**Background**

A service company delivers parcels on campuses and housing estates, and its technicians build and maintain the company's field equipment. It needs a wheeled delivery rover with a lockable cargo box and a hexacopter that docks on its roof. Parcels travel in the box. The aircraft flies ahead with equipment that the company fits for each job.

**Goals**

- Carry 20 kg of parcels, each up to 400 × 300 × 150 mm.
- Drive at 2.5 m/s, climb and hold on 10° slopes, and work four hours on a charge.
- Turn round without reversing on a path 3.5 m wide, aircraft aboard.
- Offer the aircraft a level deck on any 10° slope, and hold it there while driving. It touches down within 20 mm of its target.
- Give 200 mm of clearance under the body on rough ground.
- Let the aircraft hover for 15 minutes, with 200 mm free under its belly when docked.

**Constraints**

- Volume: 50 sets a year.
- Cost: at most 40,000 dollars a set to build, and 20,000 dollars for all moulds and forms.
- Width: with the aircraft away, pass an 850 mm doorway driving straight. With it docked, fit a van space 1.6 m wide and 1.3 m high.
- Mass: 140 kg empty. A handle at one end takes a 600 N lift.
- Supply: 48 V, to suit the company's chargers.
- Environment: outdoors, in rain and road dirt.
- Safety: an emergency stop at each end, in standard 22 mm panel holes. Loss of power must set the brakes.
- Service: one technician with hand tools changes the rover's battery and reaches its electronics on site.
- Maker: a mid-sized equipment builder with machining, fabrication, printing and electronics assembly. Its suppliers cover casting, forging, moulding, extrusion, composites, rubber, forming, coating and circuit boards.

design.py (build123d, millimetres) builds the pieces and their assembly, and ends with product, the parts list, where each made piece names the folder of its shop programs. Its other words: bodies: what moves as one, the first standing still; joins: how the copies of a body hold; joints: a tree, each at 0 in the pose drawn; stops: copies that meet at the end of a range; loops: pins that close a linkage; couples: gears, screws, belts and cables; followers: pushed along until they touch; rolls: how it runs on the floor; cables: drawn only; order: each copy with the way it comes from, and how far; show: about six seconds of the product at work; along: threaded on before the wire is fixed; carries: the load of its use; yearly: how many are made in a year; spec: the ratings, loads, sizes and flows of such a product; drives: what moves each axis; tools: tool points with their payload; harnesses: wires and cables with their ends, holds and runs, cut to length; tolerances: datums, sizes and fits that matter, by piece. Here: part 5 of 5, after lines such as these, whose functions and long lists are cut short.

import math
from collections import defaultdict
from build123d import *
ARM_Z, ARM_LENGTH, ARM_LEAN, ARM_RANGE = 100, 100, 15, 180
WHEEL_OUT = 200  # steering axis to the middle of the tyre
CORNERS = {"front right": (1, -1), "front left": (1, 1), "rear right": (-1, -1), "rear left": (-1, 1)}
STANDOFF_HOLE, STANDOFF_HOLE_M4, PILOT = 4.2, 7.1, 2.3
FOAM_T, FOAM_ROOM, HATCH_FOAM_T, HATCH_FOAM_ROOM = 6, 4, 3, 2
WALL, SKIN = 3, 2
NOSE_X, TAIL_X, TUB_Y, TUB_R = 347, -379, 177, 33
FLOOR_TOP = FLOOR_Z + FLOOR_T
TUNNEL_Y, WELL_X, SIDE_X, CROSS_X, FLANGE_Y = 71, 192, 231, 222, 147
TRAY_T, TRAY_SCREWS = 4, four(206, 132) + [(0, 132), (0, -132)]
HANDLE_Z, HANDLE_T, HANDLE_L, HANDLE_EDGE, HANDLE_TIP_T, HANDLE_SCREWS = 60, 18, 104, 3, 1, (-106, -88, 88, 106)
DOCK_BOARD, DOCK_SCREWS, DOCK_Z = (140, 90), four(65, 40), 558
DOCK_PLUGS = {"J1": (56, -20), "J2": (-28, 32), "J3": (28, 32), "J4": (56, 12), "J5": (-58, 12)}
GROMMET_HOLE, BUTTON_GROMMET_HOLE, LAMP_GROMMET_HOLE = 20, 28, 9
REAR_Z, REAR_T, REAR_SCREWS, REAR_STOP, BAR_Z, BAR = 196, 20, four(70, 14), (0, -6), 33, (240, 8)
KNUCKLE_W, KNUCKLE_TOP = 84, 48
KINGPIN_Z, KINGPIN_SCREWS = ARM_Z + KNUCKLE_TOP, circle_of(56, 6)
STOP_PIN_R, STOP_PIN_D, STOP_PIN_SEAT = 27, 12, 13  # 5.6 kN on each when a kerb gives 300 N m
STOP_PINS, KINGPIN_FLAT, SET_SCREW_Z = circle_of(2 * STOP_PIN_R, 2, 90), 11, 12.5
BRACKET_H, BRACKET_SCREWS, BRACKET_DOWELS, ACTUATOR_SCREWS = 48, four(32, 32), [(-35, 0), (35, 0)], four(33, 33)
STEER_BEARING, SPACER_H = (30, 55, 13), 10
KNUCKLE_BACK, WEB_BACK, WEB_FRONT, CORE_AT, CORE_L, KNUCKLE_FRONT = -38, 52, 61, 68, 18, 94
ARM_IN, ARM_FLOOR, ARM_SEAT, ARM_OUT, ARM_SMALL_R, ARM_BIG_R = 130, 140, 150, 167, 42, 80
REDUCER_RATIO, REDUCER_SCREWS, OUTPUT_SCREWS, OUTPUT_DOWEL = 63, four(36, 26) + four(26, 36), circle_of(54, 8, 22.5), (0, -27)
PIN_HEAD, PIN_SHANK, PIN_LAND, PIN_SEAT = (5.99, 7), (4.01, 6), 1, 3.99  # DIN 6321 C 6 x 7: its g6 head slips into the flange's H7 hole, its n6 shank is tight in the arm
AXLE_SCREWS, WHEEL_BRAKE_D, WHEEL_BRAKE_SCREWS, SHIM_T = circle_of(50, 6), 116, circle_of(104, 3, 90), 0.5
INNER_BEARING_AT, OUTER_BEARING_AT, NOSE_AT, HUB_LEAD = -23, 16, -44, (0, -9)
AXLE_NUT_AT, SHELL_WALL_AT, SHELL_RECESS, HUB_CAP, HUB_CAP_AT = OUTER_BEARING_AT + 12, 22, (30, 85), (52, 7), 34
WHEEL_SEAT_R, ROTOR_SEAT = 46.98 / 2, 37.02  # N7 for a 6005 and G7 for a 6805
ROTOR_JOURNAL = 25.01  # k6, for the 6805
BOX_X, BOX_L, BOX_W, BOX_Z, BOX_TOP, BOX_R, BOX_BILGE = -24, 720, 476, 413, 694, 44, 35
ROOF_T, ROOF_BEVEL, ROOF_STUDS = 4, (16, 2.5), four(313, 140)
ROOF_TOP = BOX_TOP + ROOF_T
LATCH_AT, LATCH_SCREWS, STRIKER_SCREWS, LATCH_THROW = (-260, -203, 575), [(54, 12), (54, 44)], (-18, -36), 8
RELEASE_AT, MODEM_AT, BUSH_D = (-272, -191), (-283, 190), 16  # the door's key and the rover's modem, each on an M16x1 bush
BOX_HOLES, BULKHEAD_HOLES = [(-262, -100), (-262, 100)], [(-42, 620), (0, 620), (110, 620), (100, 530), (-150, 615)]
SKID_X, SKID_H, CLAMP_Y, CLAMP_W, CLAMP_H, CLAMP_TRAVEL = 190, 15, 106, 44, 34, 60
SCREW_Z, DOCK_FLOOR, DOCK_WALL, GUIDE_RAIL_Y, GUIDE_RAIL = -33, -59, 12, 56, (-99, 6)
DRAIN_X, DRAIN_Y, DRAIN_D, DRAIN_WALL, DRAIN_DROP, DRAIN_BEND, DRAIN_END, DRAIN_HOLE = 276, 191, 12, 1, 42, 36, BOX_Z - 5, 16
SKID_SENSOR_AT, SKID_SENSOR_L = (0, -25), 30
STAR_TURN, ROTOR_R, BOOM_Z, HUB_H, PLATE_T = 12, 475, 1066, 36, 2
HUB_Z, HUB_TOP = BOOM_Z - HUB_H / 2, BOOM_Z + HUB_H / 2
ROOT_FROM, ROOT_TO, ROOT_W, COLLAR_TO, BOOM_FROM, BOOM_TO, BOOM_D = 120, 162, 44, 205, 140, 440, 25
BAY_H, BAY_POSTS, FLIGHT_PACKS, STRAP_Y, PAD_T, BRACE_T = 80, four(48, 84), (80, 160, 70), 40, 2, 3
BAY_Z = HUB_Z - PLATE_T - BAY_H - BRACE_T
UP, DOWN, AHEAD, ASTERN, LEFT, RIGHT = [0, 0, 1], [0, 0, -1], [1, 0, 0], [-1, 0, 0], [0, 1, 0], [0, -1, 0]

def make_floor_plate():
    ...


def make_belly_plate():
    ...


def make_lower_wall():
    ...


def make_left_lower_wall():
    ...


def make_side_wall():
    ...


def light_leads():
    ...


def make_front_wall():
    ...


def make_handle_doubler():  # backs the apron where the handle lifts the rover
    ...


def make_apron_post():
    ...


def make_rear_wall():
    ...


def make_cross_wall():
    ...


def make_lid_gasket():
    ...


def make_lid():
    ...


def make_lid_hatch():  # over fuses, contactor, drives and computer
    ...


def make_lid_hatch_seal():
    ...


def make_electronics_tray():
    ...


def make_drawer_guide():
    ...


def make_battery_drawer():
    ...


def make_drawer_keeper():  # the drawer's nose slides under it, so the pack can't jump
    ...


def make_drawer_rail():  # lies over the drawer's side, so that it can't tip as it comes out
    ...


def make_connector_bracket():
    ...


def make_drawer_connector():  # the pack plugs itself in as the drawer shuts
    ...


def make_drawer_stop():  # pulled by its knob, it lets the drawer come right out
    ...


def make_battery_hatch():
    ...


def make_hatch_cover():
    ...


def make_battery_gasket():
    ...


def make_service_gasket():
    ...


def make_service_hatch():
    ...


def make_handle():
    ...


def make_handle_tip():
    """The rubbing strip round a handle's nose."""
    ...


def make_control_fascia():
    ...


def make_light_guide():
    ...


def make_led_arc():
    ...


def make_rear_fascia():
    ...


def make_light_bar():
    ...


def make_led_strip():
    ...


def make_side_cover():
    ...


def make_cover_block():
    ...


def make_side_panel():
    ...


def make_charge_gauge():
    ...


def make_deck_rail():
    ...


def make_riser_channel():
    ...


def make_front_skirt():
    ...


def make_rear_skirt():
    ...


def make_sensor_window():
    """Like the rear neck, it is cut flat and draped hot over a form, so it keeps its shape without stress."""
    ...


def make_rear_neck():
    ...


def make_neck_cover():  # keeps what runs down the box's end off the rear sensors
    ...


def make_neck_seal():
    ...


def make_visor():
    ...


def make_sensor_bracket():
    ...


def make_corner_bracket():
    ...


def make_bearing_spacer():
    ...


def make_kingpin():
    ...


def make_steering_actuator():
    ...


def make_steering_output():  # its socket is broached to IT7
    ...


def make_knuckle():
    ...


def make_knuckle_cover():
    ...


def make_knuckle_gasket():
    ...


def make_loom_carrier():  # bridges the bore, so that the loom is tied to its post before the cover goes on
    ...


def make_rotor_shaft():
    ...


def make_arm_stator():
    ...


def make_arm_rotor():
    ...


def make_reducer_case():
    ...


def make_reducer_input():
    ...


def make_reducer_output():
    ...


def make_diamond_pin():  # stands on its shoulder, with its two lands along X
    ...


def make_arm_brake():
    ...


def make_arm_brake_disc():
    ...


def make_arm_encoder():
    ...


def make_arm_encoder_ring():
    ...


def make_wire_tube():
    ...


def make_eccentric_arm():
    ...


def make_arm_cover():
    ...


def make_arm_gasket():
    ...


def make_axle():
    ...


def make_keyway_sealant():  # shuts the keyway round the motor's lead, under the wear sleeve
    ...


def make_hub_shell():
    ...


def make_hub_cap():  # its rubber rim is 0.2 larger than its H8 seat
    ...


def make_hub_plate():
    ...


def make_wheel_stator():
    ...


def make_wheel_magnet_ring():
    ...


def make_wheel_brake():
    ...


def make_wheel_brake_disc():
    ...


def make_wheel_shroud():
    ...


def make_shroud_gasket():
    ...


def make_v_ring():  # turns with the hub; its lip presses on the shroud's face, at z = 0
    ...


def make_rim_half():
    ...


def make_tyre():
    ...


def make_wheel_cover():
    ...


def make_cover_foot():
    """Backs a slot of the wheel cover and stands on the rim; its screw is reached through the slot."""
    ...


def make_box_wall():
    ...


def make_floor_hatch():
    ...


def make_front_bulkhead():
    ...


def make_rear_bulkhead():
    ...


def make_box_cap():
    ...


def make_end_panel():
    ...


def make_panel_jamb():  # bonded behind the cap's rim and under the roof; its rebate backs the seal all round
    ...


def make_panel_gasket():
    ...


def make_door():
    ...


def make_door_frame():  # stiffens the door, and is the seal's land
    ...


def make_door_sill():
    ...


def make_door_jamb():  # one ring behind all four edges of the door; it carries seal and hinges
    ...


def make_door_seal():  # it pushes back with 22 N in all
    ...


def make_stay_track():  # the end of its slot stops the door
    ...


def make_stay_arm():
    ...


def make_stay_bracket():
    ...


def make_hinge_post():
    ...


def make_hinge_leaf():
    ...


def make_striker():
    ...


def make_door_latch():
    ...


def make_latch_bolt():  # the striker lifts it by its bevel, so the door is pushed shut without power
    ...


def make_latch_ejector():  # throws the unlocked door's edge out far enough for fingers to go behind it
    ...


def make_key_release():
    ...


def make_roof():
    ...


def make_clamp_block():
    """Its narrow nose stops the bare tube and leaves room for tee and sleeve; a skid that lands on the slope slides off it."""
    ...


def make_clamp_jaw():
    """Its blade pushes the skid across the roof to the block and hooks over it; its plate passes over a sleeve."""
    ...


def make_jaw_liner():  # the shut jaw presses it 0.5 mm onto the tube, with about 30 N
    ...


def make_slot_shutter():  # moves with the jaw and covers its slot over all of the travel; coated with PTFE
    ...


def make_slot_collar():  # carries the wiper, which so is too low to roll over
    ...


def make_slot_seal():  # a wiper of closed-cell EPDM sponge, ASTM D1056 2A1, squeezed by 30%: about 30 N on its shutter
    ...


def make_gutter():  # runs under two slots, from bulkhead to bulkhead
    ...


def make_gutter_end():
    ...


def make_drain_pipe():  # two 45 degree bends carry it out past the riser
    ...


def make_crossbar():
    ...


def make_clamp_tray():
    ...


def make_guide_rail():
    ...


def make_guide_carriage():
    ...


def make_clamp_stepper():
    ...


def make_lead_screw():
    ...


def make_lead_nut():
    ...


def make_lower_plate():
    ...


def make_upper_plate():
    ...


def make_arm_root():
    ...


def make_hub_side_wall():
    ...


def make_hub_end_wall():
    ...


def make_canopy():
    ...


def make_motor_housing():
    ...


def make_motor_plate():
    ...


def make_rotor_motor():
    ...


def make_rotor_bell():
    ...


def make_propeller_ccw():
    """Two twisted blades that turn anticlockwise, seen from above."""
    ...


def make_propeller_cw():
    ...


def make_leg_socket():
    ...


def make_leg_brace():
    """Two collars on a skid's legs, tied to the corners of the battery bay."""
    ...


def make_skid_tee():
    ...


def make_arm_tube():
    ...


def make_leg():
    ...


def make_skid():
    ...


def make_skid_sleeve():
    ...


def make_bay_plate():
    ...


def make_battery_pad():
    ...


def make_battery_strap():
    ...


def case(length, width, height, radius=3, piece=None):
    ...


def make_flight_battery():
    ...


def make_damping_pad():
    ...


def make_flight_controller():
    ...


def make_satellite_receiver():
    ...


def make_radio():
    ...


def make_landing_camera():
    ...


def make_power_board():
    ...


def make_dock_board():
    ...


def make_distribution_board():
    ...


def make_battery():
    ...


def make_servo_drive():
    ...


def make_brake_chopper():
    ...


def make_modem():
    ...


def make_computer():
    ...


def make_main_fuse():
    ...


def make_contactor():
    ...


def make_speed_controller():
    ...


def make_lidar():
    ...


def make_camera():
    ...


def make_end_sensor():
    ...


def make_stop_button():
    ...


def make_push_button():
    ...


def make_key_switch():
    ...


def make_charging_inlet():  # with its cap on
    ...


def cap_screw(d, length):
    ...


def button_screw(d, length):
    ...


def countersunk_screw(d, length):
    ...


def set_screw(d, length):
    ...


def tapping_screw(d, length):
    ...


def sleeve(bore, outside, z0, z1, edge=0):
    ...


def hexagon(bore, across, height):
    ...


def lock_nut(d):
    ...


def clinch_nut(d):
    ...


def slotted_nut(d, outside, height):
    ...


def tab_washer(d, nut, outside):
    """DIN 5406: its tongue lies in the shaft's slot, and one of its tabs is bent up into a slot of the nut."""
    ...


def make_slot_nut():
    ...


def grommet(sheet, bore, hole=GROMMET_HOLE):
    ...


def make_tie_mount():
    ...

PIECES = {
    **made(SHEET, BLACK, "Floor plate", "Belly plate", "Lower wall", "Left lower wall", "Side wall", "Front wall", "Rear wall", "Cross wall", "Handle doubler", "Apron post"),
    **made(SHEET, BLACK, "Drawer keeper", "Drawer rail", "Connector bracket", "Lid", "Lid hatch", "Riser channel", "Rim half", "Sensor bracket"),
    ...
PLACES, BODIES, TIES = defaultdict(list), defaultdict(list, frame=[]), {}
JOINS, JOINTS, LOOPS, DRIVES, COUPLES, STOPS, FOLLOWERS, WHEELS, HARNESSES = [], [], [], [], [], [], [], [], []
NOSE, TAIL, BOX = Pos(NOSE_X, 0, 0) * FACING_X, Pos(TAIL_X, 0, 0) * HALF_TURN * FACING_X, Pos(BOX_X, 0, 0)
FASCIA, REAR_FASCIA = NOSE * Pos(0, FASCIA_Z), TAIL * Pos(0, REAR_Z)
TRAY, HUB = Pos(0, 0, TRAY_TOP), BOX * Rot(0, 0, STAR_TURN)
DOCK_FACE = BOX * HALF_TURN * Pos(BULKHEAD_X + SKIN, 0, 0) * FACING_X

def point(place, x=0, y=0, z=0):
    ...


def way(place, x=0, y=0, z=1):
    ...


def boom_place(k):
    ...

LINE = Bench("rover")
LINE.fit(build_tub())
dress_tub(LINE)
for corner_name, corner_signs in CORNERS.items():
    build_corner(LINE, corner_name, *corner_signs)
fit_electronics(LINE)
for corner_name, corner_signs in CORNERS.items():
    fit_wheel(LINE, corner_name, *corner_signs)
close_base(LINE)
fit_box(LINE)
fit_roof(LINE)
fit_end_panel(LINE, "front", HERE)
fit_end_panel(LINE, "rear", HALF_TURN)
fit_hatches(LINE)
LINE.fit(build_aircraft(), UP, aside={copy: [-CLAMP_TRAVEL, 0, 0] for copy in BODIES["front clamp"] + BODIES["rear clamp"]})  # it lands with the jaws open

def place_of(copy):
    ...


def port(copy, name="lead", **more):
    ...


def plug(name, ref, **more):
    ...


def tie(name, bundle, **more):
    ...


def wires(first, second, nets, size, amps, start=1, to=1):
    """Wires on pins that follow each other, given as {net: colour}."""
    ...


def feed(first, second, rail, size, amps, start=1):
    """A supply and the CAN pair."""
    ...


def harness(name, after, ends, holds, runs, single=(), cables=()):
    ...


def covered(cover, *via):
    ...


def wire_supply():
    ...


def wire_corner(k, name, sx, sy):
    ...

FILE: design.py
def wire_panels():
    lamp, lights = {"+12V_PANEL": "red", "LAMP": "blue"}, dict(zip((-1, 1), light_leads()))
    arcs = {"arc1": port("LED arc-1", "right"), "arc3": port("LED arc-2", "left")}
    harness("Front panel", "@control fascia",
            {"board": plug("Power", "J8", fitted_in_place=True, after="@electronics"), "stop": port("Stop button-1", pitch=4.5), "power": port("Push button-1", pitch=6), "restart": port("Push button-2", pitch=6), **arcs},
            {"tray": tie("front", 6.2, after="@electronics"), "sill": tie("front sill", 6.2, after="@electronics"), "nose": tie("nose", 6.2), **{f"t{s + 2}": tie(f"light {s}", 3.6) for s in lights}},
            [covered("braid", "board", 95, [72, -38, 216], [90, -56, 194], "tray", 70, [146, -61, 187], "sill", 140, [CROSS_X, -52, 204], [250, -12, 186], "nose"),
             ["nose", 125, [300, 24, 204], [306, 60, 230], "stop"], ["nose", 75, "power"], ["nose", 75, "restart"],
             *(covered("sleeve", "nose", 105, [314, 30 * s, 172], f"t{s + 2}", 70, [332, 120 * s, 180], point(FASCIA, *spot, -WALL), f"arc{s + 2}") for s, spot in lights.items())],
            wires("board", "stop", {"+12V_PANEL": "red", "STOP_A": "orange"}, "AWG24", 0.45) + wires("board", "stop", {"+12V_PANEL": "brown", "STOP_B": "violet"}, "AWG24", 0.1, 3, 3)
            + wires("board", "power", {"WAKE": "white", "WAKE_RET": "grey"}, "AWG24", 0.01, 5) + wires("board", "restart", {"RESTART": "yellow", "GND": "black"}, "AWG24", 0.01, 7)
            + wires("board", "arc1", lamp, "AWG24", 0.2, 9) + wires("board", "arc3", lamp, "AWG24", 0.2, 11))
    harness("Rear panel", "@rear fascia", {"board": plug("Power", "J9", fitted_in_place=True, after="@electronics"), "stop": port("Stop button-2", pitch=4.5), "bar": port("LED strip-1")},
            {"tray": tie("rear", 4.6, after="@electronics"), "side": tie("computer", 4.6, after="@electronics"), "tail": tie("tail", 4.6)},
            [covered("braid", "board", 75, [-76, 38, 208], [-86, 56, 190], "tray", 90, "side", 140, [-CROSS_X, 52, 206], [-258, 12, 186], "tail"),
             ["tail", 70, "stop"], covered("sleeve", "tail", 130, [-335, 0, 215], point(REAR_FASCIA, 0, BAR_Z, -8), "bar")],
            wires("board", "stop", {"STOP_A": "orange", "COIL_P": "red", "STOP_B": "violet", "STO": "brown"}, "AWG24", 0.4) + wires("board", "bar", lamp, "AWG24", 0.2, 5))


def gripped(grommet, sheet, **more):
    return {"by": grommet, "at": point(place_of(grommet), z=-sheet / 2), "along": way(place_of(grommet)), **more}


def wire_sensors():
    ways = {"Lidar-1": [170, [-52, 80, 262], "lid", 115, "lidar 0", 122, "lidar 1", 105, "lidar 2", 130, [214, 36, 362]],
            "Camera-1": [170, [-52, -80, 262], "lid", 115, "camera 0", 122, "camera 1", 105, "camera 2", 130, [300, -112, 340]],
            "Lidar-2": [136, "lid", 115, [-244, -14, 355]], "Camera-2": [140, "lid", 85, "rear camera", 140, [-330, 118, 336]]}
    for k, (sensor, via) in enumerate(ways.items(), 1):
        mounts = {hold: tie(hold, 3.6, after="@lid") for hold in via if isinstance(hold, str) and hold != "lid"}
        harness(f"{sensor.replace('-', ' ')} cable", "Lid gasket-1", {"computer": port("Computer-1", sensor, keyed="any socket serves"), "sensor": port(sensor, "usb", after="@lid")},
                {"lid": gripped(f"Lid grommet-{k}", WALL, after=f"Lid grommet-{k}"), **mounts}, [["computer", *via, "sensor"]],
                cables=[{"kind": "USB cable", "d": 3.6, "from": "computer", "to": "sensor", "amps": 0.5}])


def wire_dock():
    face = lambda *spot: point(DOCK_FACE, *spot)
    harness("Dock feed", "Lid gasket-1", {"board": plug("Power", "J11"), "dock": plug("Dock", "J1", fitted_in_place=True, after="@box")},
            {"lid": gripped("Feed grommet-1", WALL, after="Feed grommet-1"), "deck": tie("dock", 4.4, after="@lid"), "floor": gripped("Box grommet-6", SKIN, after="@box"),
             "wall": tie("bulkhead", 4.4, after="@box"), "bulkhead": gripped("Box grommet-4", SKIN, after="@box")},
            [covered("twisted", "board", 195, [-88, -20, 245], [-98, -90, 282], "lid", 125, "deck", 146, "floor", 70, "wall", 85, face(100, 512, -20), "bulkhead", 95, face(78, 534, 42), "dock")],
            feed("board", "dock", "+12V_DOCK>+12V", "AWG20", 3) + wires("board", "dock", {"COIL_P": "orange", "STO": "violet"}, "AWG24", 0.05, 5, 5))
    harness("Modem lead", "@box", {"board": plug("Dock", "J5", fitted_in_place=True), "modem": port("Modem-1")}, {"bulkhead": gripped("Box grommet-5", SKIN)},
            [covered("sleeve", "board", 140, face(-104, 594, 42), "bulkhead", 130, face(-160, 624, -30), "modem")], feed("board", "modem", "+12V", "AWG22", 0.35))
    # Pictures, maps and updates go by Ethernet, so the CAN bus carries only control.
    harness("Network cable", "@roof", {"modem": port("Modem-1", "network"), "computer": port("Computer-1", "network", fitted_in_place=True)},
            {"high": tie("network 2", 4.4), "low": tie("network 1", 4.4), "floor": gripped("Box grommet-7", SKIN), "lid": gripped("Feed grommet-2", WALL)},
            [["modem", 80, "high", 148, "low", 104, "floor", 118, "lid", 135, "computer"]], cables=[{"kind": "Cat6", "d": 4.4, "from": "modem", "to": "computer", "amps": 0.05}])
    harness("Latch lead", "@box", {"board": plug("Dock", "J4", fitted_in_place=True), "latch": port("Door latch-1")}, {"bulkhead": gripped("Box grommet-3", SKIN)},
            [covered("sleeve", "board", 115, face(82, 596, 38), "bulkhead", 70, face(120, 620, -24), "latch")],
            wires("board", "latch", {"+12V": "red", "LATCH_N": "blue", "DOOR": "white", "GND": "black"}, "AWG22", 0.5))
    for k, name, skid in ((1, "front clamp", SKID_X), (2, "rear clamp", -SKID_X)):
        C, (u, v) = BOX * Pos(skid, 0, ROOF_TOP), DOCK_PLUGS[f"J{k + 1}"]
        onward = [75, "lane", 150, point(BOX, 25 - SKID_X, -BULKHEAD_HOLES[0][0], ROOF_TOP - 70), "roof 1", 101, "roof 2", 140] if k == 1 else [37]
        holds = {"bulkhead": gripped(f"Box grommet-{k}", SKIN), **{hold: tie(hold, 4.6, after="@roof") for hold in onward if isinstance(hold, str)}}
        harness(f"{name} loom", "@box",
                {"board": plug("Dock", f"J{k + 1}", fitted_in_place=True, keyed="labelled front and rear"), "motor": port(f"Clamp stepper-{k}"),
                 "shut": port(f"End sensor-{2 * k - 1}", "shut"), "open": port(f"End sensor-{2 * k}", "open"), "skid": port(f"Skid sensor-{k}")},
                {"y": {"at": point(C, -72, 0, DOCK_FLOOR - 14), "along": AHEAD}, "t": tie(name, 3.6, after="@roof"), **holds},
                [covered("braid", "board", 82, face((u + BULKHEAD_HOLES[k - 1][0]) / 2, DOCK_Z + v + 15, 42), "bulkhead", *onward, "y"),
                 ["y", 80, point(C, -60, -16, -82), point(C, -82, -25, -82), "open"], ["y", 35, "t"], ["t", 50, point(C, -20, 10, -76), "shut"],
                 ["t", 95, point(C, -10, -16, -78), point(C, *SKID_SENSOR_AT, DOCK_FLOOR), "skid"], ["t", 100, point(C, 24, 0, -73), "motor"]],
                wires("board", "motor", {f"M{k}_1B": "black", f"M{k}_1A": "green", f"M{k}_2A": "red", f"M{k}_2B": "blue"}, "AWG26", 1)
                + wires("board", "shut", {"+12V_SENSE": "brown", "GND": "blue", f"SHUT{k}": "black"}, "AWG26 PTFE", 0.02, 5)
                + wires("board", "open", {"+12V_SENSE": "brown", "GND": "blue", f"OPEN{k}": "black"}, "AWG26 PTFE", 0.02, 8)
                + wires("board", "skid", {"+12V_SENSE": "brown", "GND": "blue", f"SKID{k}": "black"}, "AWG26 PTFE", 0.02, 11))


def wire_aircraft():
    power = {"VBAT": "red", "GND": "black"}
    for k in range(1, 7):
        B, controller = boom_place(k - 1), f"Speed controller-{k}"
        harness(f"Arm lead {k}", f"@aircraft arm {k}", {"board": plug("Distribution", f"J{k + 1}"), "esc": port(controller)}, {},
                [covered("braid", "board", 445, point(B, 66, 0, 6), point(B, ROOT_FROM), point(B, BOOM_TO), "esc")],
                wires("board", "esc", power, "AWG16 silicone", 14) + wires("board", "esc", {f"PWM{k}": "white", "GND": "brown"}, "AWG26 silicone", 0.01, 3, 3))
        harness(f"Rotor phases {k}", controller, {"esc": port(controller, "phases", pitch=4), "motor": port(f"Rotor motor-{k}")}, {},
                [["esc", 72, point(B, ROTOR_R - 10, 4, 4), point(B, ROTOR_R - 4, 17, 5), point(B, ROTOR_R + 13, 13, 2), "motor"]],
                wires("esc", "motor", {f"R{k}_U": "yellow", f"R{k}_V": "red", f"R{k}_W": "black"}, "AWG16 silicone", 14))
    leads = {"J1": [90, point(HUB, -8, 32, HUB_TOP - 12), "t", 110, point(HUB, -10, 128, HUB_Z - 6), point(HUB, -2, 124, BAY_Z + 50)],
             "J9": [120, point(HUB, 14, 8, HUB_TOP - 6), point(HUB, 14, 40, HUB_TOP - 9), "t", 120, point(HUB, 12, 128, HUB_Z - 6), point(HUB, 38, 120, BAY_Z + 50)]}
    for k, (ref, via) in enumerate(leads.items(), 1):
        harness(f"Flight battery lead {k}", "@battery bay", {"board": plug("Distribution", ref), "pack": port(f"Flight battery-{k}", "main", keyed="the packs are alike, and in parallel")},
                {"t": tie(f"hub {k}", 10.6)}, [["board", *via, "pack"]],
                [["VBAT", "board.1", "pack.2", "AWG10 silicone red", 42], ["GND", "board.2", "pack.1", "AWG10 silicone black", 42]])
    harness("Throttle lead", "@flight deck", {"board": plug("Distribution", "J8", after="Distribution board-1"), "pilot": port("Flight controller-1", "main")}, {},
            [["board", 55, point(HUB, -44, 0, HUB_TOP - 4), "pilot"]],
            [wire for pin, rail in zip((1, 3, 5, 7), ("+5V_A", "+5V_A", "+5V_B", "+5V_B")) for wire in wires("board", "pilot", {rail: "red", "GND": "black"}, "AWG28", 0.6, pin, pin)]
            + wires("board", "pilot", {"VSENSE": "yellow", **{f"PWM{k}": "white" for k in range(1, 7)}}, "AWG28", 0.01, 9, 9))
    below = [105, point(HUB, 48, -30, HUB_TOP + 4), point(HUB, 44, -56, HUB_TOP - 8), "deck", 75, point(HUB, 17, -122, HUB_Z)]
    for k, (name, via) in enumerate({"Satellite receiver": [38], "Radio": [38], "Landing camera": below}.items(), 1):
        harness(f"{name} lead", "@flight deck", {"pilot": port("Flight controller-1", name, keyed="each reaches only its own socket"), "unit": port(f"{name}-1", "serial")},
                {hold: tie(hold, 2.6, after=TIES[hold]) for hold in via if isinstance(hold, str)}, [["pilot", *via, "unit"]],
                wires("pilot", "unit", {"+5V": "red", f"TX{k}": "yellow", f"RX{k}": "green", f"CTS{k}": "white", f"RTS{k}": "blue", "GND": "black"}, "AWG28", 0.2))


wire_supply()
for corner_number, (corner_name, corner_signs) in enumerate(CORNERS.items(), 1):
    wire_corner(corner_number, corner_name, *corner_signs)
wire_panels()
wire_sensors()
wire_dock()
wire_aircraft()


def placed(piece, shape):
    return [place * shape for place in PLACES[piece]]


if __name__ == "__main__":
    assembly = Compound(children=[
        *placed("Floor plate", make_floor_plate()),  # Floor plate
        *placed("Left lower wall", make_left_lower_wall()),  # Left lower wall
        *placed("Lower wall", make_lower_wall()),  # Lower wall
        *placed("Drawer rail", make_drawer_rail()),  # Drawer rail
        *placed("Cross wall", make_cross_wall()),  # Cross wall
        *placed("Belly plate", make_belly_plate()),  # Belly plate
        *placed("Drawer keeper", make_drawer_keeper()),  # Drawer keeper
        *placed("Connector bracket", make_connector_bracket()),  # Connector bracket
        *placed("Clinch nut M4", clinch_nut(4)),  # Clinch nut M4
        *placed("Handle doubler", make_handle_doubler()),  # Handle doubler

        *placed("Side wall", make_side_wall()),  # Side wall
        *placed("Front wall", make_front_wall()),  # Front wall
        *placed("Apron post", make_apron_post()),  # Apron post
        *placed("Rear wall", make_rear_wall()),  # Rear wall
        *placed("Clinch nut M5", clinch_nut(5)),  # Clinch nut M5
        *placed("Button grommet", grommet(WALL, 21, BUTTON_GROMMET_HOLE)),  # Button grommet
        *placed("Lamp grommet", grommet(WALL, 3.4, LAMP_GROMMET_HOLE)),  # Lamp grommet
        *placed("Drawer guide", make_drawer_guide()),  # Drawer guide
        *placed("Button screw M4x12 with nylon patch", button_screw(4, 12)),  # Button screw M4x12 with nylon patch
        *placed("Tie mount", make_tie_mount()),  # Tie mount
        *placed("Drawer connector", make_drawer_connector()),  # Drawer connector
        *placed("Button screw M4x10 with nylon patch", button_screw(4, 10)),  # Button screw M4x10 with nylon patch
        *placed("Key switch", make_key_switch()),  # Key switch
        *placed("Button ring", sleeve(22, 29, 0, 5)),  # Button ring
        *placed("Charging inlet", make_charging_inlet()),  # Charging inlet
        *placed("Side reflector", case(20, 16, 2)),  # Side reflector
        *placed("Handle", make_handle()),  # Handle
        *placed("Handle tip", make_handle_tip()),  # Handle tip
        *placed("Button screw M6x20 with thread lock", button_screw(6, 20)),  # Button screw M6x20 with thread lock
        *placed("Control fascia", make_control_fascia()),  # Control fascia
        *placed("Insert M4", sleeve(4, 5, -8, 0)),  # Insert M4
        *placed("LED arc", make_led_arc()),  # LED arc
        *placed("Light guide", make_light_guide()),  # Light guide
        *placed("Stop button", make_stop_button()),  # Stop button
        *placed("Push button", make_push_button()),  # Push button
        *placed("Cap screw M4x10 with nylon patch", cap_screw(4, 10)),  # Cap screw M4x10 with nylon patch
        *placed("Rear fascia", make_rear_fascia()),  # Rear fascia
        *placed("LED strip", make_led_strip()),  # LED strip
        *placed("Light bar", make_light_bar()),  # Light bar
        *placed("Side cover", make_side_cover()),  # Side cover
        *placed("Cover block", make_cover_block()),  # Cover block
        *placed("Tapping screw", tapping_screw(2.9, 9.5)),  # Tapping screw
        *placed("Side panel", make_side_panel()),  # Side panel
        *placed("Charge gauge", make_charge_gauge()),  # Charge gauge
        *placed("Knuckle", make_knuckle()),  # Knuckle
        *placed("Arm brake", make_arm_brake()),  # Arm brake
        *placed("Arm brake disc", make_arm_brake_disc()),  # Arm brake disc
        *placed("Button screw M4x16 with nylon patch", button_screw(4, 16)),  # Button screw M4x16 with nylon patch
        *placed("Rotor bearing inner", sleeve(25, 28.8, 0, 7, 0.3)),  # Rotor bearing inner
        *placed("Rotor bearing outer", sleeve(28.9, 37, 0, 7, 0.3)),  # Rotor bearing outer
        *placed("Arm stator", make_arm_stator()),  # Arm stator
        *placed("Rotor shaft", make_rotor_shaft()),  # Rotor shaft
        *placed("Arm rotor", make_arm_rotor()),  # Arm rotor
        *placed("Reducer case", make_reducer_case()),  # Reducer case
        *placed("Reducer input", make_reducer_input()),  # Reducer input
        *placed("Reducer output", make_reducer_output()),  # Reducer output
        *placed("Cap screw M5x35 with thread lock", cap_screw(5, 35)),  # Cap screw M5x35 with thread lock
        *placed("Diamond pin", make_diamond_pin()),  # Diamond pin
        *placed("Dowel", sleeve(0, 6, 0, 18, 0.6)),  # Dowel
        *placed("Eccentric arm", make_eccentric_arm()),  # Eccentric arm
        *placed("Cap screw M6x20 with thread lock", cap_screw(6, 20)),  # Cap screw M6x20 with thread lock
        *placed("Wire tube", make_wire_tube()),  # Wire tube
        *placed("Arm encoder", make_arm_encoder()),  # Arm encoder
        *placed("Arm encoder ring", make_arm_encoder_ring()),  # Arm encoder ring
        *placed("Cap screw M3x8 with nylon patch", cap_screw(3, 8)),  # Cap screw M3x8 with nylon patch
        *placed("Loom carrier", make_loom_carrier()),  # Loom carrier
        *placed("Knuckle gasket", make_knuckle_gasket()),  # Knuckle gasket
        *placed("Knuckle cover", make_knuckle_cover()),  # Knuckle cover
        *placed("Kingpin", make_kingpin()),  # Kingpin
        *placed("Cap screw M6x16 with thread lock", cap_screw(6, 16)),  # Cap screw M6x16 with thread lock
        *placed("Stop pin", sleeve(0, STOP_PIN_D + 0.015, 0, 32, 0.6)),  # Stop pin
        *placed("Axle", make_axle()),  # Axle
        *placed("Cap screw M5x12 with thread lock", cap_screw(5, 12)),  # Cap screw M5x12 with thread lock
        *placed("Wear sleeve", sleeve(29.9, 30.6, 0, 8)),  # Wear sleeve
        *placed("Wheel brake", make_wheel_brake()),  # Wheel brake
        *placed("Wheel brake disc", make_wheel_brake_disc()),  # Wheel brake disc
        *placed("Cap screw M4x20 with nylon patch", cap_screw(4, 20)),  # Cap screw M4x20 with nylon patch
        *placed("Shroud gasket", make_shroud_gasket()),  # Shroud gasket
        *placed("Wheel shroud", make_wheel_shroud()),  # Wheel shroud
        *placed("Hub plate", make_hub_plate()),  # Hub plate
        *placed("Hub seal", sleeve(30, 40, 0, 5, 0.5)),  # Hub seal
        *placed("V-ring", make_v_ring()),  # V-ring
        *placed("Wheel bearing inner", sleeve(25, 32, 0, 12, 0.3)),  # Wheel bearing inner
        *placed("Wheel bearing outer", sleeve(32.1, 47, 0, 12, 0.3)),  # Wheel bearing outer
        *placed("Wheel stator", make_wheel_stator()),  # Wheel stator
        *placed("Bearing shim", sleeve(25.1, 32, 0, SHIM_T)),  # Bearing shim
        *placed("Hub shell", make_hub_shell()),  # Hub shell
        *placed("Wheel magnet ring", make_wheel_magnet_ring()),  # Wheel magnet ring
        *placed("Cap screw M4x16 with nylon patch", cap_screw(4, 16)),  # Cap screw M4x16 with nylon patch
        *placed("Keyway sealant", make_keyway_sealant()),  # Keyway sealant
        *placed("Arm gasket", make_arm_gasket()),  # Arm gasket
        *placed("Arm cover", make_arm_cover()),  # Arm cover
        *placed("Axle lock nut", slotted_nut(25, 38, 7)),  # Axle lock nut
        *placed("Axle tab washer", tab_washer(25, 38, 42)),  # Axle tab washer
        *placed("Hub cap", make_hub_cap()),  # Hub cap
        *placed("Corner bracket", make_corner_bracket()),  # Corner bracket
        *placed("Kingpin bearing inner", sleeve(30, 38, 0, 13, 0.6)),  # Kingpin bearing inner
        *placed("Kingpin bearing outer", sleeve(38.1, 55, 0, 13, 0.6)),  # Kingpin bearing outer
        *placed("Bearing spacer", make_bearing_spacer()),  # Bearing spacer
        *placed("Cap screw M8x20 with thread lock", cap_screw(8, 20)),  # Cap screw M8x20 with thread lock
        *placed("Kingpin lock nut", slotted_nut(30, 45, 7)),  # Kingpin lock nut
        *placed("Kingpin tab washer", tab_washer(30, 45, 49)),  # Kingpin tab washer
        *placed("Steering actuator", make_steering_actuator()),  # Steering actuator
        *placed("Steering output", make_steering_output()),  # Steering output
        *placed("Cap screw M5x16 with thread lock", cap_screw(5, 16)),  # Cap screw M5x16 with thread lock
        *placed("Set screw", set_screw(8, 10)),  # Set screw
        *placed("Electronics tray", make_electronics_tray()),  # Electronics tray
        *placed("Standoff M3x10", sleeve(3, STANDOFF_HOLE, 0, 10)),  # Standoff M3x10
        *placed("Tray grommet", grommet(TRAY_T, 11)),  # Tray grommet
        *placed("Power board", make_power_board()),  # Power board
        *placed("Button screw M3x8 with nylon patch", button_screw(3, 8)),  # Button screw M3x8 with nylon patch
        *placed("Servo drive", make_servo_drive()),  # Servo drive
        *placed("Button screw M4x8 with nylon patch", button_screw(4, 8)),  # Button screw M4x8 with nylon patch
        *placed("Computer", make_computer()),  # Computer
        *placed("Main fuse", make_main_fuse()),  # Main fuse
        *placed("Contactor", make_contactor()),  # Contactor
        *placed("Brake chopper", make_brake_chopper()),  # Brake chopper
        *placed("Battery hatch", make_battery_hatch()),  # Battery hatch
        *placed("Battery gasket", make_battery_gasket()),  # Battery gasket
        *placed("Hatch cover", make_hatch_cover()),  # Hatch cover
        *placed("Battery drawer", make_battery_drawer()),  # Battery drawer
        *placed("Button screw M5x8 with thread lock", button_screw(5, 8)),  # Button screw M5x8 with thread lock
        *placed("Battery", make_battery()),  # Battery
        *placed("Drawer stop", make_drawer_stop()),  # Drawer stop
        *placed("Countersunk screw M5x16 with thread lock", countersunk_screw(5, 16)),  # Countersunk screw M5x16 with thread lock
        *placed("Rim half", make_rim_half()),  # Rim half
        *placed("Tyre", make_tyre()),  # Tyre
        *placed("Wheel cover", make_wheel_cover()),  # Wheel cover
        *placed("Cover foot", make_cover_foot()),  # Cover foot
        *placed("Cap screw M4x12 with nylon patch", cap_screw(4, 12)),  # Cap screw M4x12 with nylon patch
        *placed("Service hatch", make_service_hatch()),  # Service hatch
        *placed("Service gasket", make_service_gasket()),  # Service gasket
        *placed("Lid gasket", make_lid_gasket()),  # Lid gasket
        *placed("Lid spacer", sleeve(5.3, 10, 0, FOAM_ROOM)),  # Lid spacer
        *placed("Lid", make_lid()),  # Lid
        *placed("Standoff M4x8", sleeve(4, STANDOFF_HOLE_M4, 0, 8)),  # Standoff M4x8
        *placed("Lid hatch seal", make_lid_hatch_seal()),  # Lid hatch seal
        *placed("Sensor bracket", make_sensor_bracket()),  # Sensor bracket
        *placed("Clinch nut M3", clinch_nut(3)),  # Clinch nut M3
        *placed("Camera", make_camera()),  # Camera
        *placed("Lidar", make_lidar()),  # Lidar
        *placed("Lid grommet", grommet(WALL, 3.6)),  # Lid grommet
        *placed("Feed grommet", grommet(WALL, 4.4)),  # Feed grommet
        *placed("Deck rail", make_deck_rail()),  # Deck rail
        *placed("Slot nut", make_slot_nut()),  # Slot nut
        *placed("Front skirt", make_front_skirt()),  # Front skirt
        *placed("Riser channel", make_riser_channel()),  # Riser channel
        *placed("Clinch nut M6", clinch_nut(6)),  # Clinch nut M6
        *placed("Rear skirt", make_rear_skirt()),  # Rear skirt
        *placed("Sensor window", make_sensor_window()),  # Sensor window
        *placed("Rear neck", make_rear_neck()),  # Rear neck
        *placed("Neck cover", make_neck_cover()),  # Neck cover
        *placed("Neck seal", make_neck_seal()),  # Neck seal
        *placed("Button screw M6x12 with thread lock", button_screw(6, 12)),  # Button screw M6x12 with thread lock
        *placed("Box wall", make_box_wall()),  # Box wall
        *placed("Front bulkhead", make_front_bulkhead()),  # Front bulkhead
        *placed("Rear bulkhead", make_rear_bulkhead()),  # Rear bulkhead
        *placed("Door sill", make_door_sill()),  # Door sill
        *placed("Door jamb", make_door_jamb()),  # Door jamb
        *placed("Key release", make_key_release()),  # Key release
        *placed("Bush nut", hexagon(BUSH_D, 19, 4)),  # Bush nut
        *placed("Standoff M3x8", sleeve(3, STANDOFF_HOLE, 0, 8)),  # Standoff M3x8
        *placed("Box grommet", grommet(SKIN, 4.4)),  # Box grommet
        *placed("Drain grommet", grommet(SKIN, DRAIN_D, DRAIN_HOLE)),  # Drain grommet
        *placed("Dock board", make_dock_board()),  # Dock board
        *placed("Box cap", make_box_cap()),  # Box cap
        *placed("Panel jamb", make_panel_jamb()),  # Panel jamb
        *placed("Panel gasket", make_panel_gasket()),  # Panel gasket
        *placed("Visor", make_visor()),  # Visor
        *placed("Door seal", make_door_seal()),  # Door seal
        *placed("Door", make_door()),  # Door
        *placed("Door frame", make_door_frame()),  # Door frame
        *placed("Door magnet", sleeve(0, 10, 0, 5, 0.3)),  # Door magnet
        *placed("Striker", make_striker()),  # Striker
        *placed("Hinge post", make_hinge_post()),  # Hinge post
        *placed("Hinge leaf", make_hinge_leaf()),  # Hinge leaf
        *placed("Washer M4", sleeve(4.3, 9, 0, 0.8)),  # Washer M4
        *placed("Stay track", make_stay_track()),  # Stay track
        *placed("Stay arm", make_stay_arm()),  # Stay arm
        *placed("Stay bracket", make_stay_bracket()),  # Stay bracket
        *placed("Door latch", make_door_latch()),  # Door latch
        *placed("Latch bolt", make_latch_bolt()),  # Latch bolt
        *placed("Latch ejector", make_latch_ejector()),  # Latch ejector
        *placed("Gutter", make_gutter()),  # Gutter
        *placed("Gutter end", make_gutter_end()),  # Gutter end
        *placed("Drain pipe", make_drain_pipe()),  # Drain pipe
        *placed("Roof", make_roof()),  # Roof
        *placed("Roof stud", sleeve(0, 5, 0, 16)),  # Roof stud
        *placed("Dock stud", sleeve(0, 4, 0, 12)),  # Dock stud
        *placed("Dock post", hexagon(4, 8, -ROOF_T - DOCK_FLOOR)),  # Dock post
        *placed("Modem", make_modem()),  # Modem
        *placed("Skid sensor", sleeve(0, 8, -SKID_SENSOR_L, 0)),  # Skid sensor
        *placed("Slot collar", make_slot_collar()),  # Slot collar
        *placed("Slot seal", make_slot_seal()),  # Slot seal
        *placed("Clamp tray", make_clamp_tray()),  # Clamp tray
        *placed("Guide rail", make_guide_rail()),  # Guide rail
        *placed("Guide carriage", make_guide_carriage()),  # Guide carriage
        *placed("End sensor", make_end_sensor()),  # End sensor
        *placed("Button screw M3x12 with nylon patch", button_screw(3, 12)),  # Button screw M3x12 with nylon patch
        *placed("Crossbar", make_crossbar()),  # Crossbar
        *placed("Lead nut", make_lead_nut()),  # Lead nut
        *placed("Cap screw M3x10 with nylon patch", cap_screw(3, 10)),  # Cap screw M3x10 with nylon patch
        *placed("Clamp stepper", make_clamp_stepper()),  # Clamp stepper
        *placed("Lead screw", make_lead_screw()),  # Lead screw
        *placed("Slot shutter", make_slot_shutter()),  # Slot shutter
        *placed("Clamp block", make_clamp_block()),  # Clamp block
        *placed("Clamp jaw", make_clamp_jaw()),  # Clamp jaw
        *placed("Jaw liner", make_jaw_liner()),  # Jaw liner
        *placed("Washer M5", sleeve(5.3, 10, 0, 1)),  # Washer M5
        *placed("Lock nut M5", lock_nut(5)),  # Lock nut M5
        *placed("End panel", make_end_panel()),  # End panel
        *placed("Panel stud", sleeve(0, 4, 0, 10)),  # Panel stud
        *placed("Panel spacer", hexagon(4, 8, 60)),  # Panel spacer
        *placed("Lid hatch", make_lid_hatch()),  # Lid hatch
        *placed("Floor hatch", make_floor_hatch()),  # Floor hatch
        *placed("Lower plate", make_lower_plate()),  # Lower plate
        *placed("Bay post", hexagon(3, 6, BAY_H)),  # Bay post
        *placed("Skid", make_skid()),  # Skid
        *placed("Skid tee", make_skid_tee()),  # Skid tee
        *placed("Leg", make_leg()),  # Leg
        *placed("Skid sleeve", make_skid_sleeve()),  # Skid sleeve
        *placed("Leg brace", make_leg_brace()),  # Leg brace
        *placed("Leg socket", make_leg_socket()),  # Leg socket
        *placed("Distribution board", make_distribution_board()),  # Distribution board
        *placed("Arm root", make_arm_root()),  # Arm root
        *placed("Arm tube", make_arm_tube()),  # Arm tube
        *placed("Motor housing", make_motor_housing()),  # Motor housing
        *placed("Cap screw M3x16 with nylon patch", cap_screw(3, 16)),  # Cap screw M3x16 with nylon patch
        *placed("Lock nut M3", lock_nut(3)),  # Lock nut M3
        *placed("Speed controller", make_speed_controller()),  # Speed controller
        *placed("Motor plate", make_motor_plate()),  # Motor plate
        *placed("Rotor motor", make_rotor_motor()),  # Rotor motor
        *placed("Rotor bell", make_rotor_bell()),  # Rotor bell
        *placed("Button screw M3x6 with nylon patch", button_screw(3, 6)),  # Button screw M3x6 with nylon patch
        *placed("Cap screw M3x35 with nylon patch", cap_screw(3, 35)),  # Cap screw M3x35 with nylon patch
        *placed("Hub side wall", make_hub_side_wall()),  # Hub side wall
        *placed("Hub end wall", make_hub_end_wall()),  # Hub end wall
        *placed("Bay plate", make_bay_plate()),  # Bay plate
        *placed("Battery pad", make_battery_pad()),  # Battery pad
        *placed("Flight battery", make_flight_battery()),  # Flight battery
        *placed("Battery strap", make_battery_strap()),  # Battery strap
        *placed("Landing camera", make_landing_camera()),  # Landing camera
        *placed("Upper plate", make_upper_plate()),  # Upper plate
        *placed("Standoff M3x12", sleeve(3, STANDOFF_HOLE, 0, 12)),  # Standoff M3x12
        *placed("Damping pad", make_damping_pad()),  # Damping pad
        *placed("Flight controller", make_flight_controller()),  # Flight controller
        *placed("Satellite receiver", make_satellite_receiver()),  # Satellite receiver
        *placed("Radio", make_radio()),  # Radio
        *placed("Canopy", make_canopy()),  # Canopy
        *placed("Propeller CCW", make_propeller_ccw()),  # Propeller CCW
        *placed("Propeller CW", make_propeller_cw()),  # Propeller CW
    ])


def all_corners(axis, value):
    return {f"{name} {axis}": value for name in CORNERS}


def all_rotors(angle):
    return {f"rotor {k + 1}": angle for k in range(6)}


def close(datum, *seats):
    """Seats and registers about Z, each as (diameter, height, band) or, off the axis, (diameter, height, band, y)."""
    return {"general": "ISO 2768-mK", "datums": [datum], "features": [{"at": [0, sum(y), z], "d": d, "size": band, "ra": 0.8} for d, z, band, *y in seats]}


product = {
    "name": "Delivery rover with docked hexacopter",
    "yearly": 50,
    "pieces": PIECES,
    "bodies": dict(BODIES),
    "joins": JOINS,
    "joints": JOINTS,
    "stops": STOPS,
    "loops": LOOPS,
    "followers": FOLLOWERS,
    "cables": [{"d": 4, "finish": "black rubber", "through": [["frame", point(BOX, *RELEASE_AT, z), UP] for z in (BOX_Z + 28, LATCH_AT[2])]}],  # the Bowden cable from the key to the latch's lever
    "couples": COUPLES,
    "drives": DRIVES,
    "rolls": {"along": AHEAD, "wheels": WHEELS},
    "tools": [{"on": "Floor hatch-1", "at": [BOX_X, 0, BOX_Z + 2 * SKIN], "payload_kg": 20}],  # parcels up to 400 x 300 x 150, which pass under the clamps' trays
    "carries": [{"on": ["Floor hatch-1"], "newtons": 200}],
    # 48 V, 30 A: battery, drawer connector, main fuse, contactor, power board; then 15 A to each servo drive, 5 A to each steering actuator (corner supply) and 15 A to the brake chopper.
    #   At rated torque and speed the wheels take 21 A, the arms 8 A and the steering 14 A; the computer keeps the sum under 28 A.
    #   Each servo drive feeds its arm and wheel motor, their 24 V brakes, Hall sensors and encoders (corner loom).
    #   Laden, down 10 degrees at 2.8 m/s, a full or cold battery leaves 450 W to the chopper. When its thermal switch opens, after some 4 minutes of that, the rover stops on its brakes and goes on at 1 m/s.
    # 54.6 V, 10 A: the charging inlet goes to the battery's charge port, which is dead until a charger is found.
    # 48 V, 4 A: the battery's auxiliary outlet feeds the precharge, both 12 V converters, the gauges and, through a relay, the wheel brakes' release, so that the rover can be pushed.
    #   The key switch passes stop channel A either to the contactor or to that relay, whose coil returns through channel B: it can't drive with the key on, and either stop sets the brakes.
    # 12 V, 3.3 A, 3 A used: lamps, stop circuit and the computer, which feeds lidars and cameras by USB.
    #   Channel A of both stop buttons drops the contactor and the clamps' relay; channel B drops the STO inputs of drives, steering and clamps.
    # 12 V, 3.3 A, 3 A used: the dock board (dock feed), with two steppers (2 A), latch (0.5 A), modem (0.35 A) and seven sensors.
    # 22.2 V, 30 A in hover and 84 A at twice that thrust: two flight batteries in parallel, distribution board, six speed controllers (arm leads).
    # 5 V, 2 x 2 A, 1.2 A used: two regulators, each with two contacts and an input of its own on the flight controller, which feeds camera, receiver and radio.
    "harnesses": HARNESSES,
    "tolerances": {
        "Corner bracket": close([0, 35, 0], (STEER_BEARING[1], 6, "H7"), (66, BRACKET_H - 4, "H8")),
        "Kingpin": close([20, 0, 0], (STEER_BEARING[0], FLOOR_TOP + 6 - KINGPIN_Z, "js6"), (23.96, -1, "js7"), (25.96, 75, "js7")),
        "Knuckle": close([0, 45, KNUCKLE_FRONT], (69, CORE_AT + 9, "H7"), (ROTOR_SEAT, WEB_FRONT - 3, "JS7")),
        "Rotor shaft": close([13.5, 0, WEB_FRONT], (ROTOR_JOURNAL, WEB_FRONT - 3, "js6"), (25, CORE_AT + 9, "js7")),
        "Eccentric arm": close([35, 0, ARM_IN], (40, ARM_IN + 1.5, "H7"), (16, ARM_FLOOR - 4, "H7"), (64, ARM_FLOOR + 3, "H9", ARM_LENGTH)),
        "Wire tube": close([9.5, 0, ARM_FLOOR], (15.94, ARM_FLOOR - 4, "js8")),
        "Axle": close([0, 0, ARM_FLOOR - WHEEL_OUT], (25, INNER_BEARING_AT + 6, "js6"), (30, NOSE_AT + 4, "js8"), (63.94, ARM_FLOOR + 3 - WHEEL_OUT, "js7")),
        "Hub plate": close([0, 92, -11], (2 * WHEEL_SEAT_R, INNER_BEARING_AT + 6, "JS7"), (175.94, -10, "js7"), (40, NOSE_AT + 3, "H8"), (48, NOSE_AT + 12, "h9")),
        "Hub shell": close([0, 92, -11], (2 * WHEEL_SEAT_R, OUTER_BEARING_AT + 6, "JS7"), (176, 0, "H7"), (HUB_CAP[0], HUB_CAP_AT + 3, "H8")),
        "together": [["Kingpin", "Knuckle"]],
    },
    "order": LINE.steps,
    "show": [
        {"move": {"roll": 400}, "seconds": 1},
        {"move": {f"{name} steering": 25 * sx for name, (sx, _) in CORNERS.items()}, "seconds": 0.4},
        {"move": all_corners("steering", 0), "seconds": 0.4},
        {"move": all_corners("arm", 90), "seconds": 1},
        {"move": {**all_corners("arm", 0), "latch": LATCH_THROW, "front clamp": 15, "rear clamp": 15}, "seconds": 1},
        {"move": {"door": 90, "front clamp": CLAMP_TRAVEL, "rear clamp": CLAMP_TRAVEL}, "seconds": 3},
        {"move": {**all_rotors(1800), "take-off": 250}, "seconds": 1.5},
    ],
    # The mass is an estimate: a base of 83 kg, 18 kg of riser, box and dock, and a 6 kg aircraft.
    "spec": {"grams": 107000, "volts": 48, "watts": 350, "run_hours": 4, "use": "vehicle, outdoor",
             "loads": [{"on": "Handle-1", "newtons": 600, "way": UP, "at": [NOSE_X + 92, 0, HANDLE_Z]}]},
}
product["tolerances"]["Kingpin"]["features"] += [{"at": [0, y, 75], "place": 0.02} for y in (-KINGPIN_FLAT, KINGPIN_FLAT)]
product["tolerances"]["Eccentric arm"]["features"] += [{"at": [*OUTPUT_DOWEL, ARM_IN + 3], "d": PIN_SEAT, "size": "H7", "position": 0.02}]
product["tolerances"]["Knuckle"]["features"] += [{"at": [0, KNUCKLE_TOP - 2, 0], "d": 24, "size": "H7"}]
